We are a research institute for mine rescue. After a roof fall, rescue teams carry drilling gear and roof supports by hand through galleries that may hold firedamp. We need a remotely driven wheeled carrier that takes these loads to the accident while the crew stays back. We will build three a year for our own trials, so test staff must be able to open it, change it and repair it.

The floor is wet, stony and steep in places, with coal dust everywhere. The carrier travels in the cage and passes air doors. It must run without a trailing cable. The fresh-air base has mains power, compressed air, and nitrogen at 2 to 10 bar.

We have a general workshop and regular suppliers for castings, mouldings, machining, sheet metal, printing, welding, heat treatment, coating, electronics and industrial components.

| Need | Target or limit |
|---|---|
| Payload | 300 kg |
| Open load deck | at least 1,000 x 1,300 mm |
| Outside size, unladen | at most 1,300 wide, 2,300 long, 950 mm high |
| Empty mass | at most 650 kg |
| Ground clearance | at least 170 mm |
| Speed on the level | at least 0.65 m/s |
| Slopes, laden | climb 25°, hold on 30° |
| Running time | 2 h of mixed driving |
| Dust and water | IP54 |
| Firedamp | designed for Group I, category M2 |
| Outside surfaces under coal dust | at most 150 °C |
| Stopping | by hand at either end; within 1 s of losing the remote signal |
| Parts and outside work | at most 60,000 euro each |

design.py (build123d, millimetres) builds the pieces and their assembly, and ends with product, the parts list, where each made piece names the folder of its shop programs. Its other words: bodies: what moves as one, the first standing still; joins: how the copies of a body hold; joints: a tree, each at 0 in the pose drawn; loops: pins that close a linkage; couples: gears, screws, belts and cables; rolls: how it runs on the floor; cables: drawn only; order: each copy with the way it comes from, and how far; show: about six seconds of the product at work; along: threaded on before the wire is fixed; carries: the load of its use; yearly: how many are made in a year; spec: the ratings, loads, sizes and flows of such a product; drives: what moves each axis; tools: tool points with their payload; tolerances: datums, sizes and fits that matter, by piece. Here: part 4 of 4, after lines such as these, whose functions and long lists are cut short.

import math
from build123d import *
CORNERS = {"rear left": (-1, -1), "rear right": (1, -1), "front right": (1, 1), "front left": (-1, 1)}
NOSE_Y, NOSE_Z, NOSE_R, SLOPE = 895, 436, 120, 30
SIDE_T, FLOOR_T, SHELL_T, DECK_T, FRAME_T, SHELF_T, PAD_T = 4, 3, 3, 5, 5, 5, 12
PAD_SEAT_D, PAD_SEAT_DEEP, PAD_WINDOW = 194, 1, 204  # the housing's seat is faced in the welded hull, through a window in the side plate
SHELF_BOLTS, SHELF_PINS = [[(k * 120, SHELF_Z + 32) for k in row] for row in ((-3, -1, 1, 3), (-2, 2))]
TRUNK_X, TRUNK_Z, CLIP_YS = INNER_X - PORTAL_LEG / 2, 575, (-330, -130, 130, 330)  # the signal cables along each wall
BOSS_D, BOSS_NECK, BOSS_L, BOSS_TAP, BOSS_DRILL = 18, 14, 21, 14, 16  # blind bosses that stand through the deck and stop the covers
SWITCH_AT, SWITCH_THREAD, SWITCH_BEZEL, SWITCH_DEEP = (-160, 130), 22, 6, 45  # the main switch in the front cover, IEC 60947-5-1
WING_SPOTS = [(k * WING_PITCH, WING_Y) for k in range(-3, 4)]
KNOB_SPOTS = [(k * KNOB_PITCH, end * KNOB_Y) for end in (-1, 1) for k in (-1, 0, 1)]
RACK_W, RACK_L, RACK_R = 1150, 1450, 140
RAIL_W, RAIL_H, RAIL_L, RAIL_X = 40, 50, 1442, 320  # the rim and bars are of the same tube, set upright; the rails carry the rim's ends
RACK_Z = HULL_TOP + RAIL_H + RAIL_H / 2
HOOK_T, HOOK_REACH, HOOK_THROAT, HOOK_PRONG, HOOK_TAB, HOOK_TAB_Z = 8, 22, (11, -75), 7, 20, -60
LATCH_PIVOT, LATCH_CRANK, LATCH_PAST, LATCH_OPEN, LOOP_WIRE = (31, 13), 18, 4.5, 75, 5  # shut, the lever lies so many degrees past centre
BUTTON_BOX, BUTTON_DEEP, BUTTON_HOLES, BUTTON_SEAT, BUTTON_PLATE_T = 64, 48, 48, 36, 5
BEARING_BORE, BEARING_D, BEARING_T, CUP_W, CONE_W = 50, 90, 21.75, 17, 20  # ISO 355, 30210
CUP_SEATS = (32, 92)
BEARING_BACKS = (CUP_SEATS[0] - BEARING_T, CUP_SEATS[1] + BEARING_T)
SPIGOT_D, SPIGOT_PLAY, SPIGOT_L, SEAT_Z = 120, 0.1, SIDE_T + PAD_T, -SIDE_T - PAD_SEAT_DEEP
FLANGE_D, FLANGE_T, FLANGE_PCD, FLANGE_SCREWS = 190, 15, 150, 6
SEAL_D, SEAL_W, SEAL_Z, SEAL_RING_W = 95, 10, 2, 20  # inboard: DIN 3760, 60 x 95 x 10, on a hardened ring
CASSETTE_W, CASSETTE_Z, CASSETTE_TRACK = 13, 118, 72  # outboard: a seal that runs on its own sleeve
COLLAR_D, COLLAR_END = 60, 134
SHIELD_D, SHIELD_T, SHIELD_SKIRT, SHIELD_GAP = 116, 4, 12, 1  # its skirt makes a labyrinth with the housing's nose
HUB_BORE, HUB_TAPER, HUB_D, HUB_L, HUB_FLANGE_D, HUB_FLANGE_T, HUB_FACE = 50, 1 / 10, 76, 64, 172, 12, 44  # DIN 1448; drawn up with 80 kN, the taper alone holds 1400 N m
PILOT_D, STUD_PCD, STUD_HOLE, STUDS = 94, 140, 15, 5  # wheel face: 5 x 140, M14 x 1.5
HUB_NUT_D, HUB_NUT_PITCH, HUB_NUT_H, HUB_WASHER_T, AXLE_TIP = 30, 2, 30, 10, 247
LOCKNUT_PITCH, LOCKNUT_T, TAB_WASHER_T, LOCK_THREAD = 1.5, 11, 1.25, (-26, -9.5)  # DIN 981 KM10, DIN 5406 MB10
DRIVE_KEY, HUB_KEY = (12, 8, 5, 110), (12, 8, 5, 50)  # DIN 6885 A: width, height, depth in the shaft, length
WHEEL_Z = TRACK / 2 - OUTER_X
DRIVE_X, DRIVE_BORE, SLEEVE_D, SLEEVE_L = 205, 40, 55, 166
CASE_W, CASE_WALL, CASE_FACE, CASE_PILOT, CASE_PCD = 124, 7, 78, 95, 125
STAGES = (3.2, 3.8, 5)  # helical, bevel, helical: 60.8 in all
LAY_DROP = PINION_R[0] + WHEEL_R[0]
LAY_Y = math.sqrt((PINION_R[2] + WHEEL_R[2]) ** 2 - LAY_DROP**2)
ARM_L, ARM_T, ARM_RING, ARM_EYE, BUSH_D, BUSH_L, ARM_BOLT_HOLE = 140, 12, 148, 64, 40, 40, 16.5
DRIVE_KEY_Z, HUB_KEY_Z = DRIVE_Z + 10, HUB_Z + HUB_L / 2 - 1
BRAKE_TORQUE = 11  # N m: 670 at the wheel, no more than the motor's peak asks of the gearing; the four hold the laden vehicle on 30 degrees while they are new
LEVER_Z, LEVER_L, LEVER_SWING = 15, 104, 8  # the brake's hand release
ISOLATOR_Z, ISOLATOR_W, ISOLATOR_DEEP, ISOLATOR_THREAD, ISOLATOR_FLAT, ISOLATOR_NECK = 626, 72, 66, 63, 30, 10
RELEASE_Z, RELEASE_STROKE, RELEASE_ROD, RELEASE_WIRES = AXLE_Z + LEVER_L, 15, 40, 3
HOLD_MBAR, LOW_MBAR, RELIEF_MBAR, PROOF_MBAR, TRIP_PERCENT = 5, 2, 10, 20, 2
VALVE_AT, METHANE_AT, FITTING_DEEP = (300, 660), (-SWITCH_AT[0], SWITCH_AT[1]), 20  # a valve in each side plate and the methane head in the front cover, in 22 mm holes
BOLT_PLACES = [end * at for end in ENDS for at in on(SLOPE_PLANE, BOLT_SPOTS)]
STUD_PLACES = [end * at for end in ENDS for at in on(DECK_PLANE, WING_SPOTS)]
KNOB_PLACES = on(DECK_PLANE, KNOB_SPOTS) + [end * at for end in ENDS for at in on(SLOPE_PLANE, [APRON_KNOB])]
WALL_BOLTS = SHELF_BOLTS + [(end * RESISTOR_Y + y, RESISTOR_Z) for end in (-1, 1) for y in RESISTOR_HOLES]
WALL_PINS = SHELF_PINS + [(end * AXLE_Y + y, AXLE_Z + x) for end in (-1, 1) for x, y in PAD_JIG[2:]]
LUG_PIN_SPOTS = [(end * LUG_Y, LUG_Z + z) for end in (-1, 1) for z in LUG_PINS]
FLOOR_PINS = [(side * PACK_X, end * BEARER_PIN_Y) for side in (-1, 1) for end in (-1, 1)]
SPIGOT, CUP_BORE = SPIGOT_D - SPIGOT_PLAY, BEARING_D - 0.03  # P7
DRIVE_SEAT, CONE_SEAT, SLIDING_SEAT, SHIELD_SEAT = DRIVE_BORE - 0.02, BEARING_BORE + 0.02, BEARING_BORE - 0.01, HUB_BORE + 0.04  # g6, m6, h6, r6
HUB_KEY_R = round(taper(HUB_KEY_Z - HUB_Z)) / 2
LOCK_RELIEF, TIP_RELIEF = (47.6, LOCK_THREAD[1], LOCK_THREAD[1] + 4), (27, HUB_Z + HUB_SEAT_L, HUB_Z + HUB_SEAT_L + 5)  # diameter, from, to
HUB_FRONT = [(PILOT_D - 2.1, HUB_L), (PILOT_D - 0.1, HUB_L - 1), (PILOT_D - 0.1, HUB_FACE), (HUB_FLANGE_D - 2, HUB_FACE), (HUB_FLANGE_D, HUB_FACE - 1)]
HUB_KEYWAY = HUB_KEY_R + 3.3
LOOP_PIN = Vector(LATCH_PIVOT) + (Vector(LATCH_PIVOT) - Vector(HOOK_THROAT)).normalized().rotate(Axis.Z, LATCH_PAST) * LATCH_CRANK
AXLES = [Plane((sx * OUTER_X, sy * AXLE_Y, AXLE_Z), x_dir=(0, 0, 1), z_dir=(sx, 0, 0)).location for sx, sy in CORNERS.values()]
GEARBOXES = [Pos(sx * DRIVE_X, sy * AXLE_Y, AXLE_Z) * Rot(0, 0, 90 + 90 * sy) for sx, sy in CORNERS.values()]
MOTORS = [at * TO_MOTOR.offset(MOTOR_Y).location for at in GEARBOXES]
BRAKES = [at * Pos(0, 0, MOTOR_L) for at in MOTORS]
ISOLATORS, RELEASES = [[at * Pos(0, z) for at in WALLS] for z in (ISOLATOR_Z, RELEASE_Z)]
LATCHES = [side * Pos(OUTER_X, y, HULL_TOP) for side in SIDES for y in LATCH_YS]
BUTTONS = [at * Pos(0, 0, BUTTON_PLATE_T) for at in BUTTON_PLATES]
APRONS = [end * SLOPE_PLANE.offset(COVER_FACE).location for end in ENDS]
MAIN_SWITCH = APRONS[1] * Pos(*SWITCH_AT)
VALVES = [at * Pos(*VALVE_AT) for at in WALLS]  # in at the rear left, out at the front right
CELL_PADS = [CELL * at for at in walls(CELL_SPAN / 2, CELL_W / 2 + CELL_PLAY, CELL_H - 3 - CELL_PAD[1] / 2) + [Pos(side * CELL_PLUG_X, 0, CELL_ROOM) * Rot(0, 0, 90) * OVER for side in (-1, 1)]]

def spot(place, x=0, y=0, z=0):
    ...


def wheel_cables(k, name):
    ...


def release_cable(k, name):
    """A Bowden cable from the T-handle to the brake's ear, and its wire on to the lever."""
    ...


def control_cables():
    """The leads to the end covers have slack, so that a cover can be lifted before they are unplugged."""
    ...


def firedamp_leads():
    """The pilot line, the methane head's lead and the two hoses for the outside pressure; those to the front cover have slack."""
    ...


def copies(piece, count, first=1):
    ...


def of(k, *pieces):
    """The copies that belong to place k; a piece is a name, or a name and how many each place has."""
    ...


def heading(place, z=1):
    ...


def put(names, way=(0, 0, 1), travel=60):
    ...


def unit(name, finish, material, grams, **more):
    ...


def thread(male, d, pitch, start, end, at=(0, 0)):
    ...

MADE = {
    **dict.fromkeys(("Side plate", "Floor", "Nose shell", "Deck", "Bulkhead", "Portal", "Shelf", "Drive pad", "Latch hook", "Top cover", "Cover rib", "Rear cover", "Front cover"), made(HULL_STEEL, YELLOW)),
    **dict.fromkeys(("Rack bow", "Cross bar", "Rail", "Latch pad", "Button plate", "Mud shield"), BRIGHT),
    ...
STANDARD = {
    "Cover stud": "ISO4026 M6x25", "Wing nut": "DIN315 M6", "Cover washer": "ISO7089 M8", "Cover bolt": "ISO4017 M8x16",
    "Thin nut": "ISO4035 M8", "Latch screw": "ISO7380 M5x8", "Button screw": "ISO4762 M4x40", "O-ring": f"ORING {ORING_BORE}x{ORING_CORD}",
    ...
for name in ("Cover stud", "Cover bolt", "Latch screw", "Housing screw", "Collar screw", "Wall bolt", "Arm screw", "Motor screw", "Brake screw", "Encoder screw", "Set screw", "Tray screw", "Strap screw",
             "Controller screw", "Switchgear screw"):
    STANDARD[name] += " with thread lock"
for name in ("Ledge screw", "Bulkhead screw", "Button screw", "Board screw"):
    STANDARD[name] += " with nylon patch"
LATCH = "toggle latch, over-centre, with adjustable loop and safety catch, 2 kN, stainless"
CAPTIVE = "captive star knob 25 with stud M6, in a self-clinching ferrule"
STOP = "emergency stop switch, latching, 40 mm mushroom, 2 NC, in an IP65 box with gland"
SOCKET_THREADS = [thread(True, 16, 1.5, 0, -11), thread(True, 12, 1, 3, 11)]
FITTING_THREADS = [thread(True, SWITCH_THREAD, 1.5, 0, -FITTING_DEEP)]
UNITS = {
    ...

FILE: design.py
    "Relief valve": unit(f"pressure and vacuum relief valve, {RELIEF_MBAR} mbar each way, with spark barrier and splash cap, 16 mm bore, M22 x 1.5, IP67", "stainless steel", "stainless steel", 70, threads=FITTING_THREADS),
    "Fitting nut": unit("locknut M22 x 1.5", "stainless steel", "stainless steel", 9, threads=[thread(False, SWITCH_THREAD, 1.5, 0, 5)]),
    "Stop barrier": unit("zener safety barrier [Ex ib] I, four cores of 15 ohm, for 15 V, potted, with earthing foot", "blue plastic", "PA6", 80),
    "Stop socket": unit("M12 panel socket, A-coded, 4 poles 4 A, IP67, M16 x 1.5", "stainless steel", "stainless steel", 22, threads=SOCKET_THREADS),
    "Charging socket": unit("M12 panel inlet, male, L-coded, 4 poles 16 A 63 V, IP67, M16 x 1.5", "stainless steel", "stainless steel", 22, threads=SOCKET_THREADS),  # IEC 61076-2-111
    "Control charging socket": unit("M12 panel socket, female, T-coded, 4 poles 12 A, IP67, M16 x 1.5", "stainless steel", "stainless steel", 22, threads=[SOCKET_THREADS[0], thread(False, 12, 1, 11, 3)]),
    "Blanking plug": unit("M12 blanking plug with seal", "stainless steel", "stainless steel", 9, threads=[thread(True, 12, 1, 0, -7)]),
    "Socket nut": unit("locknut M16 x 1.5", "stainless steel", "stainless steel", 5, threads=[thread(False, 16, 1.5, 0, 4)]),
    "Stop plug": unit("M12 plug, A-coded, angled, IP67", "stainless steel", "stainless steel", 22, threads=[thread(False, 12, 1, 0, 8.5)]),
    "Charging cap": unit("M12 sealing cap", "stainless steel", "stainless steel", 9, threads=[thread(False, 12, 1, 0, 8.5)]),
    "Stop button box": unit(STOP, "#e08a14 plastic", "PC", 130),
    "Emergency stop button": unit(STOP, "#b02838 plastic", "PC", 30),
    "Stop button gland": unit(STOP, "grey plastic", "PA6", 6),
    "Toggle latch": unit(LATCH, "stainless steel", "stainless steel", 50),
    "Latch lever": unit(LATCH, "stainless steel", "stainless steel", 55),
    "Latch loop": unit(LATCH, "stainless steel", "stainless steel", 45),
    "Rail plug": unit("ribbed tube plug 40 x 50", "black plastic", "HDPE", 12),
    "Star knob": unit("star knob 25 with stud M6 x 15", "black plastic", "PA6", 10, threads=[thread(True, 6, 1, 0, -15)]),
    "Captive knob": unit(CAPTIVE, "black plastic", "PA6", 10, threads=[thread(True, 6, 1, -2, -11.5)]),
    "Knob ferrule": unit(CAPTIVE, "blackened steel", "stainless steel", 6),
    "Shelf grommet": unit("grommet for a 56 hole, 5 sheet", "black rubber", "rubber NBR", 6),
    "Lead grommet": unit("grommet for a 16 hole, 5 sheet", "black rubber", "rubber NBR", 1),
    "Portal grommet": unit("grommet for a 28 hole, 5 sheet", "black rubber", "rubber NBR", 3),
    "Hood grommet": unit("grommet for a 16 hole, 2 sheet", "black rubber", "rubber NBR", 1),
    "Cable clip": unit("self-adhesive cable clip 20", "black plastic", "PA6", 4),
}
PIECES = {**{name: {"folder": name.lower().replace(" ", "_"), **kind} for name, kind in MADE.items()}, **{name: {"bought": size} for name, size in STANDARD.items()}, **UNITS}
for name, finish in (("Cover stud", "stainless steel"), ("Latch screw", "stainless steel"), ("Button screw", "stainless steel"), ("Housing screw", "zinc steel"), ("Wall bolt", "stainless steel"),
                     ("Drain plug", "stainless steel")):
    PIECES[name]["finish"] = finish  # these stand in the wet
PIECES["Axle"]["threads"] = [thread(True, BEARING_BORE, LOCKNUT_PITCH, *LOCK_THREAD), thread(True, HUB_NUT_D, HUB_NUT_PITCH, TIP_RELIEF[2], AXLE_TIP)]
PIECES["Knob boss"]["threads"] = [thread(False, 6, 1, 0, -BOSS_TAP)]

bodies, joins, joints, couples, loops, drives = {"hull": []}, [], [], [], [], []

pins = iter(copies("Locating pin", 2 * len(WALL_PINS + LUG_PIN_SPOTS) + len(FLOOR_PINS)))
wall_pins, lug_pins, (floor_pins,) = [[[next(pins) for _ in spots] for _ in range(sets)] for spots, sets in ((WALL_PINS, 2), (LUG_PIN_SPOTS, 2), (FLOOR_PINS, 1))]

# The hull is MAG welded, the rack TIG welded
joins += [["Floor-1", other, "weld"] for other in ["Drain boss-1", *floor_pins]]
for k in (0, 1):
    joins += [[f"Side plate-{k + 1}", other, "weld"] for other in ["Floor-1", "Deck-1", *of(k, ("Lifting lug", 2), ("Latch hook", 4)), *wall_pins[k], *copies("Nose shell", 2), *copies("Bulkhead", 2), *copies("Portal", 2)]]
    joins += [[of(k, ("Lifting lug", 2))[n // 2], pin, "weld"] for n, pin in enumerate(lug_pins[k])]
    joins += [[f"{piece}-{k + 1}", other, "weld"] for piece, other in (("Nose shell", "Floor-1"), ("Nose shell", "Deck-1"), ("Bulkhead", "Floor-1"), ("Portal", "Deck-1"), ("Portal", "Floor-1"), ("Tray bearer", "Floor-1"))]
    joins += [[f"{piece}-{k + 1}", bar, "weld"] for piece in ("Rack bow", "Rail") for bar in copies("Cross bar", 3) if piece == "Rail" or bar != f"Cross bar-{3 - 2 * k}"]
    joins += [[f"Rail-{k + 1}", other, "weld"] for other in [*copies("Rack bow", 2), *of(k, ("Latch pad", 4))]] + [[f"Rail-{k + 1}", plug, "press"] for plug in of(k, ("Rail plug", 2))]
    joins += [[f"Side plate-{k + 1}", clip, "glue"] for clip in of(k, ("Cable clip", len(CLIP_YS)))] + [[*of(k, "Button plate", "Rack bow"), "weld"]]
joins += [["Rack bow-1", "Rack bow-2", "weld"], ["Cover rib-1", "Cover rib-2", "weld"]] + [["Top cover-1", rib, "weld"] for rib in copies("Cover rib", 2)]
joins += [["Deck-1", post, "weld"] for post in copies("Bolt boss", len(BOLT_PLACES)) + copies("Knob boss", len(KNOB_PLACES + STUD_PLACES)) + copies("Rack pin", 4)]
joins += [["Board plate-1", post, "press"] for post in copies("Standoff", 8)] + [["Control battery strap-1", pad, "glue"] for pad in copies("Control battery pad", len(CELL_PADS))]
joins += [["Cylinder bracket-1", "Nitrogen cylinder-1", "clamp"]]
joins += [["Top cover-1", ferrule, "press"] for ferrule in copies("Knob ferrule", len(KNOB_SPOTS))]
joins += [[f"Battery tray-{k + 1}", liner, "glue"] for k in (0, 1) for liner in of(k, ("Tray liner", 4))]

for k, (name, (sx, sy)) in enumerate(CORNERS.items()):
    wheel, layshaft, bevel, rotor, lever = [f"{name} {part}" for part in ("wheel", "layshaft", "bevel shaft", "rotor", "brake lever")]
    bodies[wheel] = of(k, "Axle", ("Bearing cone", 2), "Cone spacer", "Seal ring", "Cassette sleeve", "Tab washer", "Locknut", "Drive key", "Hub key", "Mud shield", "Hub", ("Wheel stud", STUDS),
                       "Hub washer", "Hub nut", "Rim", "Tyre", ("Wheel nut", STUDS), "Gearbox output", "Shaft collar", "Collar screw")
    bodies[layshaft], bodies[bevel], bodies[rotor] = of(k, "Gearbox layshaft"), of(k, "Gearbox bevel shaft"), of(k, "Gearbox input", "Set screw", "Motor rotor", "Brake disc", "Encoder ring")
    for body, at, axis in ((wheel, spot(AXLES[k], z=WHEEL_Z), [-1, 0, 0]), (layshaft, spot(GEARBOXES[k], 0, LAY_Y, -LAY_DROP), [-1, 0, 0]),
                           (bevel, spot(GEARBOXES[k], 0, 160, -LAY_DROP), [0, 1, 0]), (rotor, MOTORS[k].position, [0, 1, 0])):
        joints.append({"name": body, "type": "hinge", "on": "hull", "moves": body, "at": list(at), "axis": axis})
    for follows, drive, ratio, gears in ((layshaft, wheel, -STAGES[2], ("Gearbox layshaft", "Gearbox output")), (bevel, layshaft, -STAGES[1], ("Gearbox bevel shaft", "Gearbox layshaft")),
                                         (rotor, bevel, -STAGES[0], ("Gearbox input", "Gearbox bevel shaft"))):
        couples.append({"follows": follows, "drive": drive, "ratio": ratio, "between": of(k, *gears), "unit": True})
    drives.append({"joint": wheel, "by": of(k, "Motor stator", "Motor rotor"), "rated": 460, "peak": 650, "speed": 120, "brake": True})
    bodies[lever] = of(k, "Brake lever")
    joints.append({"name": lever, "type": "hinge", "on": "hull", "moves": lever, "at": list(spot(BRAKES[k], z=LEVER_Z)), "axis": [sy, 0, 0], "range": [0, LEVER_SWING]})
    couples.append({"follows": lever, "drive": f"{name.split()[1]} brake release", "ratio": LEVER_SWING / RELEASE_STROKE, "cable": True})
    joins += [[f"Drive pad-{k + 1}", other, "weld"] for other in (f"Side plate-{1 + (sx > 0)}", f"Bulkhead-{1 + (sy > 0)}", f"Portal-{1 + (sy > 0)}", "Floor-1")]
    for holder, held in (("Bearing housing", (("Bearing cup", 2), "Shaft seal", "Cassette seal")), ("Axle", ("Cassette sleeve", "Mud shield")), ("Hub", (("Wheel stud", STUDS),)), ("Torque arm", ("Arm bush",))):
        joins += [[f"{holder}-{k + 1}", copy, "press"] for copy in of(k, *held)]
    joins += [[f"Axle-{k + 1}", f"Bearing cone-{2 * k + 2}", "press"], [*of(k, "Axle", "Shaft collar"), "clamp"], [*of(k, "Motor rotor", "Encoder ring"), "glue"], [*of(k, "Battery strap", "Strap pad"), "glue"]]
    joins += [[f"Shelf-{1 + (sx > 0)}", post, "press"] for post in of(k, ("Shelf standoff", 4))]

for k, side in enumerate(("left", "right")):
    bodies[f"{side} release handle"] = of(k, "Brake release handle")
    joints.append({"name": f"{side} brake release", "type": "slide", "on": "hull", "moves": f"{side} release handle", "at": list(RELEASES[k].position), "axis": heading(RELEASES[k]),
                   "range": [0, RELEASE_STROKE], "holds_by": of(k, "Brake release", "Brake release handle")})

# As a latch's lever opens, its loop sinks out of the hook
for k, at in enumerate(LATCHES):
    lever, loop = f"latch lever {k + 1}", f"latch loop {k + 1}"
    pivot, pin, grip = [list(spot(at, x, 0, z)) for x, z, *_ in (LATCH_PIVOT, LOOP_PIN, HOOK_THROAT)]
    axis = list(spot(at, y=1) - at.position)
    bodies[lever], bodies[loop] = of(k, "Latch lever"), of(k, "Latch loop")
    joints += [{"name": lever, "type": "hinge", "on": "hull", "moves": lever, "at": pivot, "axis": axis, "range": [0, LATCH_OPEN], "holds_by": of(k, "Toggle latch", "Latch lever")},
               {"name": loop, "type": "hinge", "on": lever, "moves": loop, "at": pin, "axis": axis}]
    loops.append({"between": ["hull", loop], "type": "slot", "at": grip, "axis": axis, "along": [0, 0, 1]})

for k, end in enumerate(("rear", "front")):
    bodies[f"{end} stop button"] = of(k, "Emergency stop button")
    joints.append({"name": f"{end} stop", "type": "slide", "on": "hull", "moves": f"{end} stop button", "at": list(spot(BUTTONS[k], z=BUTTON_DEEP)), "axis": heading(BUTTONS[k], -1),
                   "range": [0, 6], "holds_by": of(k, "Stop button box", "Emergency stop button")})

for name, at, fixed, knob in (("main switch", MAIN_SWITCH * Pos(0, 0, SWITCH_BEZEL), "Main switch-1", "Main switch knob-1"),
                              *[(f"{side} isolator", ISOLATORS[k] * Pos(0, 0, ISOLATOR_NECK), *of(k, "Isolator switch", "Isolator handle")) for k, side in enumerate(("left", "right"))]):
    bodies[f"{name} knob"] = [knob]
    joints.append({"name": name, "type": "hinge", "on": "hull", "moves": f"{name} knob", "at": list(at.position), "axis": heading(at), "range": [0, 90], "holds_by": [fixed, knob]})

UP, DOWN, OUT = (0, 0, 1), (0, 0, -1), [(-1, 0, 0), (1, 0, 0)]
IN, ALONG, NORMAL = OUT[::-1], [(0, -1, 0), (0, 1, 0)], [heading(at) for at in APRONS]

# The hull is plugged together on the left side plate, and closed by the right one
order = [{"put": ["Floor-1"]}, put(["Drain boss-1", *floor_pins], DOWN, 20), put(copies("Tray bearer", 2), UP, 200)]
sides = [[{"group": f"side {k + 1}", "steps": [{"put": of(k, "Side plate")}, put(wall_pins[k], OUT[k], 20), put(pads, IN[k]), put(of(k, ("Lifting lug", 2), ("Latch hook", 4)), OUT[k]), put(lug_pins[k], OUT[k], 20)]},
          put([f"@side {k + 1}"], OUT[k])] for k, pads in enumerate((["Drive pad-1", "Drive pad-4"], ["Drive pad-2", "Drive pad-3"]))]
deck = [{"put": ["Deck-1"]}, put(copies("Knob boss", 6) + copies("Knob boss", len(STUD_PLACES), 9), DOWN, 30), put(copies("Rack pin", 4), UP, 30)]
deck += [put(of(k, ("Bolt boss", 10)) + [f"Knob boss-{7 + k}"], [-v for v in NORMAL[k]], 30) for k in (0, 1)]
order += [*sides[0], put(copies("Bulkhead", 2) + copies("Portal", 2), IN[0], 680), *sides[1], {"group": "deck", "steps": deck}, put(["@deck"], UP, 200)]
order += [put(of(k, "Nose shell"), ALONG[k], 200) for k in (0, 1)]
order += [put(copies("Cover stud", len(STUD_PLACES)), UP, 30), put(["Drain plug-1"], DOWN, 20), put(copies("Portal grommet", 4), ALONG[1], 20)]
wall_bolts = lambda k, piece, first, count: copies(piece, count, k * len(WALL_BOLTS) + first + 1)
for k, resistors in enumerate((["Braking resistor-1", "Braking resistor-4"], ["Braking resistor-2", "Braking resistor-3"])):
    order += [put(of(k, ("Cable clip", len(CLIP_YS))) + resistors, IN[k], 150), *[put(wall_bolts(k, piece, len(SHELF_BOLTS), 4), OUT[k], 20) for piece in ("Wall bolt seal", "Wall bolt")],
              put(of(k, "Brake release", "Brake release handle"), OUT[k]), put(of(k, "Switch nut"), IN[k])]
for k, valve in enumerate(("Purge inlet-1", "Relief valve-1")):
    order += [put([valve], OUT[k]), put(of(k, "Fitting nut"), IN[k]), put(of(k, "Stop barrier"), ALONG[1 - k]), put(of(k, ("Bulkhead screw", 2)), ALONG[1 - k], 30)]

# The wheel joints; each drive hangs on a hoist by its eye until it is on its axle
for k, (name, (sx, sy)) in enumerate(CORNERS.items()):
    out, back, tail = (sx, 0, 0), (-sx, 0, 0), (0, -sy, 0)
    axle = [{"put": of(k, "Axle")}, put(of(2 * k + 1, "Bearing cone"), back, 360), put(of(k, "Cone spacer"), back, 330)]
    cartridge = [{"put": of(k, "Bearing housing")}, put(of(2 * k, "Bearing cup"), back), put(of(2 * k + 1, "Bearing cup"), out), {"group": f"{name} axle", "steps": axle}, put([f"@{name} axle"], out, 370),
                 *[put(names, back, 270) for names in (of(2 * k, "Bearing cone"), of(k, "Seal ring"), of(k, "Shaft seal"), of(k, "Tab washer"), of(k, "Locknut"))],
                 put(of(k, "Cassette seal", "Cassette sleeve"), out, 140), put(of(k, "Mud shield"), out, 140),
                 put(of(k, "Drive key", "Hub key", "Grease nipple"), UP, 100), put(of(k, "Grease relief valve"), DOWN, 100), put(of(k, "O-ring"), back, 240)]
    hub = [{"put": of(k, "Hub")}, put(of(k, ("Wheel stud", STUDS)), back, 80)]
    drive = [{"put": of(k, "Gearbox case", "Gearbox output", "Gearbox layshaft", "Gearbox bevel shaft", "Gearbox input")},
             {"group": f"{name} arm", "steps": [{"put": of(k, "Torque arm")}, put(of(k, "Arm bush"), out)]}, put([f"@{name} arm"], out), put(of(k, ("Arm screw", 6)), out),
             put(of(k, "Motor case", "Motor stator", "Motor rotor"), tail), put(of(k, ("Motor screw", 4)), tail, 220), put(of(k, "Set screw"), (sy, 0, 0), 80),
             put(of(k, "Brake", "Brake disc", "Brake lever"), tail, 90), put(of(k, ("Brake screw", 3)), tail, 80), put(of(k, "Encoder", "Encoder ring"), tail, 40), put(of(k, ("Encoder screw", 2)), tail, 40)]
    order += [{"group": f"{name} cartridge", "steps": cartridge}, put([f"@{name} cartridge"], out, 240), put(of(k, ("Housing screw seal", FLANGE_SCREWS)), out), put(of(k, ("Housing screw", FLANGE_SCREWS)), out),
              {"group": f"{name} hub", "steps": hub}, put([f"@{name} hub"], out, 120), put(of(k, "Hub washer"), out), put(of(k, "Hub nut"), out),
              {"group": f"{name} drive", "steps": drive}, {"put": [f"@{name} drive"], "path": [[-sx * 210, 0, 0], [0, -sy * 300, 0], [0, 0, 520]]},
              put(of(k, "Shaft collar"), back, 30), put(of(k, "Collar screw"), UP, 40), put(of(k, "Arm bolt seal"), out), put(of(k, "Arm bolt"), out, 90), put(of(k, "Arm nut"), back, 40)]

# Each shelf is fitted out on the bench, lowered through the hatch and pushed onto its pins; the motors are plugged in through it
for k, corners in enumerate(((0, 3), (1, 2))):
    both = lambda *pieces: [copy for corner in corners for copy in of(corner, *pieces)]
    shelf = [{"put": of(k, "Shelf")}, put(both(("Shelf standoff", 4)), DOWN, 30), put(of(k, ("Shelf grommet", 4), "Lead grommet"), UP, 30), put(both("Motor controller", "Contactor", "Fuse", "Power board")),
             put(both(("Controller screw", 4), ("Switchgear screw", 2), ("Board screw", 4)) + [copy for corner in corners for copy in of(corner + 4, ("Switchgear screw", 2))], UP, 100)]
    order += [{"group": f"shelf {k + 1}", "steps": shelf}, {"put": [f"@shelf {k + 1}"], "path": [[100 * IN[k][0], 0, 0], [0, 0, 260]]},
              *[put(wall_bolts(k, piece, 0, len(SHELF_BOLTS)), OUT[k], 20) for piece in ("Wall bolt seal", "Wall bolt")], put(both("Motor plug", "Hall plug"), UP, 80),
              {"put": of(k, "Isolator switch", "Isolator handle"), "path": [[100 * IN[k][0], 0, 0], [0, 0, 200]]}, put(of(k, "Isolator nut"), OUT[k])]

# Electrics and batteries
small_strap = [{"put": ["Control battery strap-1"]}, put(copies("Control battery pad", len(CELL_PADS)), DOWN, 80)]
gas_supply = [{"put": ["Nitrogen cylinder-1"]}, put(["Nitrogen regulator-1"], ALONG[0], 40)]
boards = [{"put": ["Board plate-1"]}, put(copies("Standoff", 8), DOWN, 20), put(["Safety board-1", "Control board-1"]), put(copies("Board screw", 8, 17))]
order += [{"group": "controls", "steps": boards}, put(["@controls"], UP, 250), put(["Board hood-1", "Radio receiver-1", "Safety relay-1", "Control battery-1"], UP, 250), put(["Hood grommet-1"], UP, 20),
          {"group": "small strap", "steps": small_strap}, put(["@small strap"], UP, 250), put(copies("Ledge screw", 10), UP, 100),
          put(["Cylinder bracket-1"], ALONG[0]), put(copies("Bulkhead screw", 2, 5), ALONG[0], 30), {"group": "gas supply", "steps": gas_supply}, put(["@gas supply"], UP, 520),
          put(["Purge controller-1"], UP, 250), put(copies("Bulkhead screw", 2, 7), UP, 100),
          put(copies("Battery tray", 2), UP, 520), put(copies("Tray screw", 8)), put(copies("Battery mat", 2), UP, 520), put(copies("Tray liner", 8), UP, 100),
          put(copies("Traction battery", 4), UP, 520),
          *[step for k in range(4) for step in ({"group": f"strap {k + 1}", "steps": [{"put": of(k, "Battery strap")}, put(of(k, "Strap pad"), DOWN, 200)]}, put([f"@strap {k + 1}"], UP, 520))],
          put(copies("Strap screw", 8), UP, 200)]

# Covers
for k, (sheet, fittings, nuts) in enumerate((("Rear cover-1", ["Antenna-1"], []), ("Front cover-1", ["Breather-1", "Main switch-1", "Main switch knob-1", "Control charging socket-1", "Methane head-1"],
                                                                                     ["Switch nut-3", "Socket nut-5", "Fitting nut-3"]))):
    inward = [-v for v in NORMAL[k]]
    cover = [{"put": [sheet]}, put(of(k, "Stop socket", "Charging socket") + fittings, NORMAL[k]), put(of(k, ("Socket nut", 2), "Thin nut") + nuts, inward), put(of(k, "Charging cap") + copies("Blanking plug", k), NORMAL[k], 30)]
    order += [put(of(k, "End gasket")), {"group": f"end cover {k + 1}", "steps": cover}, put([f"@end cover {k + 1}"], UP, 150), put(of(k, ("Cover washer", 10)), NORMAL[k], 20),
              put(of(k, ("Cover bolt", 10), "Star knob"), NORMAL[k], 30), put(of(k, ("Wing nut", len(WING_SPOTS))), UP, 30)]
lid = [{"put": ["Top cover-1"]}, put(["Cover rib-1"], DOWN), put(["Cover rib-2"], DOWN), *[put(of(k, "Knob ferrule", "Captive knob"), UP, 30) for k in range(len(KNOB_SPOTS))]]
order += [put(["Top gasket-1"]), {"group": "top cover", "steps": lid}, put(["@top cover"])]

# Rack and wheels
rack = [{"put": copies("Cross bar", 3)}, *[put(of(k, "Rack bow"), ALONG[k], 750) for k in (0, 1)], put(copies("Rail", 2), DOWN)]
for k in (0, 1):
    rack += [put(of(k, ("Latch pad", 4)), OUT[k], 30), put(of(k, "Button plate"), ALONG[k], 30)]
for k in (0, 1):
    rack += [put([f"Rail plug-{2 - k}", f"Rail plug-{3 + k}"], ALONG[1 - k], 30), put(of(k, "Stop button box", "Emergency stop button", "Stop button gland"), ALONG[k]), put(of(k, ("Button screw", 4)), ALONG[k])]
order += [{"group": "rack", "steps": rack}, put(["@rack"], UP, 100)]
for k in (0, 1):  # each latch is hung in its hook and screwed to its pad; then its loop is set to length
    order += [{"put": of(n, "Toggle latch", "Latch lever", "Latch loop"), "path": [[0, 0, -HOOK_PRONG - LOOP_WIRE], [60 * OUT[k][0], 0, 0]]} for n in range(4 * k, 4 * k + 4)]
    order += [put(of(k, ("Latch screw", 8)), OUT[k], 30), put(of(k, "Stop plug"), NORMAL[k], 20)]
for k, (sx, sy) in enumerate(CORNERS.values()):
    order += [put(of(k, "Rim", "Tyre"), (sx, 0, 0), 220), put(of(k, ("Wheel nut", STUDS)), (sx, 0, 0), 80)]


def fits(datum, *features, faces=()):
    """A drawing's general class, its seating face, its round fits as (z, diameter, band on the size as drawn), and plane faces as (point, plus or minus)."""
    return {"general": "ISO 2768-mK", "datums": [datum, [features[0][1] / 2, 0, features[0][0]]],
            "features": [{"at": [0, 0, z], "d": d, "size": band, "ra": 0.8} for z, d, band in features] + [{"at": list(at), "place": band} for at, band in faces]}


def flanks(x, z, key):
    """Both sides of a keyway; its key is fitted to it."""
    return [((x, side * key[0] / 2, z), 0.025) for side in (-1, 1)]


# The tapers of axle and hub are checked with a plug and a ring gauge, which stand within 0.5 of their marks
TOLERANCES = {
    "Bearing housing": fits([FLANGE_PCD / 2, 0, SEAT_Z], (CUP_SEATS[0] - CUP_W / 2, CUP_BORE, "JS7"), (CUP_SEATS[1] + CUP_W / 2, CUP_BORE, "JS7"),
                            (SEAL_Z - SEAL_W / 2, SEAL_D, "H8"), (CASSETTE_Z + CASSETTE_W / 2, SEAL_D, "H8"), (SEAT_Z - PAD_T / 2, SPIGOT, "h8")),
    "Axle": fits([COLLAR_D / 2 - 3, 0, BEARING_BACKS[1]], (BEARING_BACKS[1] - CONE_W / 2, CONE_SEAT, "js6"), (CUP_SEATS[0] - CONE_W / 2, SLIDING_SEAT, "js6"), (DRIVE_KEY_Z, DRIVE_SEAT, "js6"),
                 (CASSETTE_Z + CASSETTE_W / 2, COLLAR_D, "h8"), (COLLAR_END + SHIELD_T / 2, SHIELD_SEAT, "js6"),
                 faces=flanks(DRIVE_BORE / 2 - 3, DRIVE_KEY_Z, DRIVE_KEY) + flanks(HUB_KEY_R - 3, HUB_KEY_Z, HUB_KEY)),
    "Hub": fits([HUB_FLANGE_D / 2 - 4, 0, HUB_FACE], (HUB_FACE + 5, HUB_FRONT[1][0], "h8"), faces=flanks(HUB_KEYWAY - 1, HUB_L / 2, HUB_KEY)),
    "Mud shield": fits([COLLAR_D / 2, 0, 0], (SHIELD_T / 2, HUB_BORE, "H7")),
    "Drive pad": fits([FLANGE_PCD / 2, 0, PAD_T - PAD_SEAT_DEEP], (PAD_T / 2, SPIGOT_D, "H8")),
    "Torque arm": fits([CASE_PCD / 2, 0, 0], (ARM_T / 2, CASE_PILOT, "H7")),
}
PAYLOAD = 300
product = {
    "name": "Mine rescue wheeled transport robot, skid-steered",
    "yearly": 3,
    "pieces": PIECES,
    "bodies": bodies,
    "joins": joins,
    "joints": joints,
    "couples": couples,
    "loops": loops,
    "drives": drives,
    "rolls": {"along": [0, 1, 0], "wheels": [[f"{name} wheel", f"Tyre-{k + 1}"] for k, name in enumerate(CORNERS)]},
    "tools": [{"on": "Cross bar-2", "at": [0, 0, RACK_Z + RAIL_H / 2], "payload_kg": PAYLOAD}],
    "carries": [{"on": copies("Cross bar", 3), "newtons": PAYLOAD * 9.81}],
    "cables": [cable for k, name in enumerate(CORNERS) for cable in [*wheel_cables(k, name), release_cable(k, name)]] + control_cables() + firedamp_leads(),
    "order": order,
    "tolerances": TOLERANCES,
    "show": [{"move": {"roll": 1400}, "seconds": 2.5}, {"move": {"rear stop": 6}, "seconds": 0.4}, {"move": {"rear stop": 0}, "seconds": 0.4}, {"move": {"roll": 0}, "seconds": 2.5},
             {"move": {"front stop": 6}, "seconds": 0.3}, {"move": {"front stop": 0}, "seconds": 0.3}],
    "spec": {"grams": 490000,
             "size": [RACK_W, 2 * (NOSE_Y + NOSE_R), None], "volts": 37, "watts": 4600, "ip": 54, "run_hours": 2, "use": "vehicle, wet",
             "explosion": "designed for category I M2: hull pressurised with nitrogen (pxb), batteries encapsulated, outside circuits intrinsically safe, methane trip; not yet certified",
             "flows": [{"of": "nitrogen", "bar": PROOF_MBAR / 1000, "in": list(spot(VALVES[0], z=-FITTING_DEEP / 2)), "out": list(spot(VALVES[1], z=-FITTING_DEEP / 2)), "bore": 4}],
             "loads": [{"joint": drives[0]["joint"], "newton_metres": round(BRAKE_TORQUE * math.prod(STAGES))}, {"in": "Top cover-1", "bar": PROOF_MBAR / 1000}]},
}
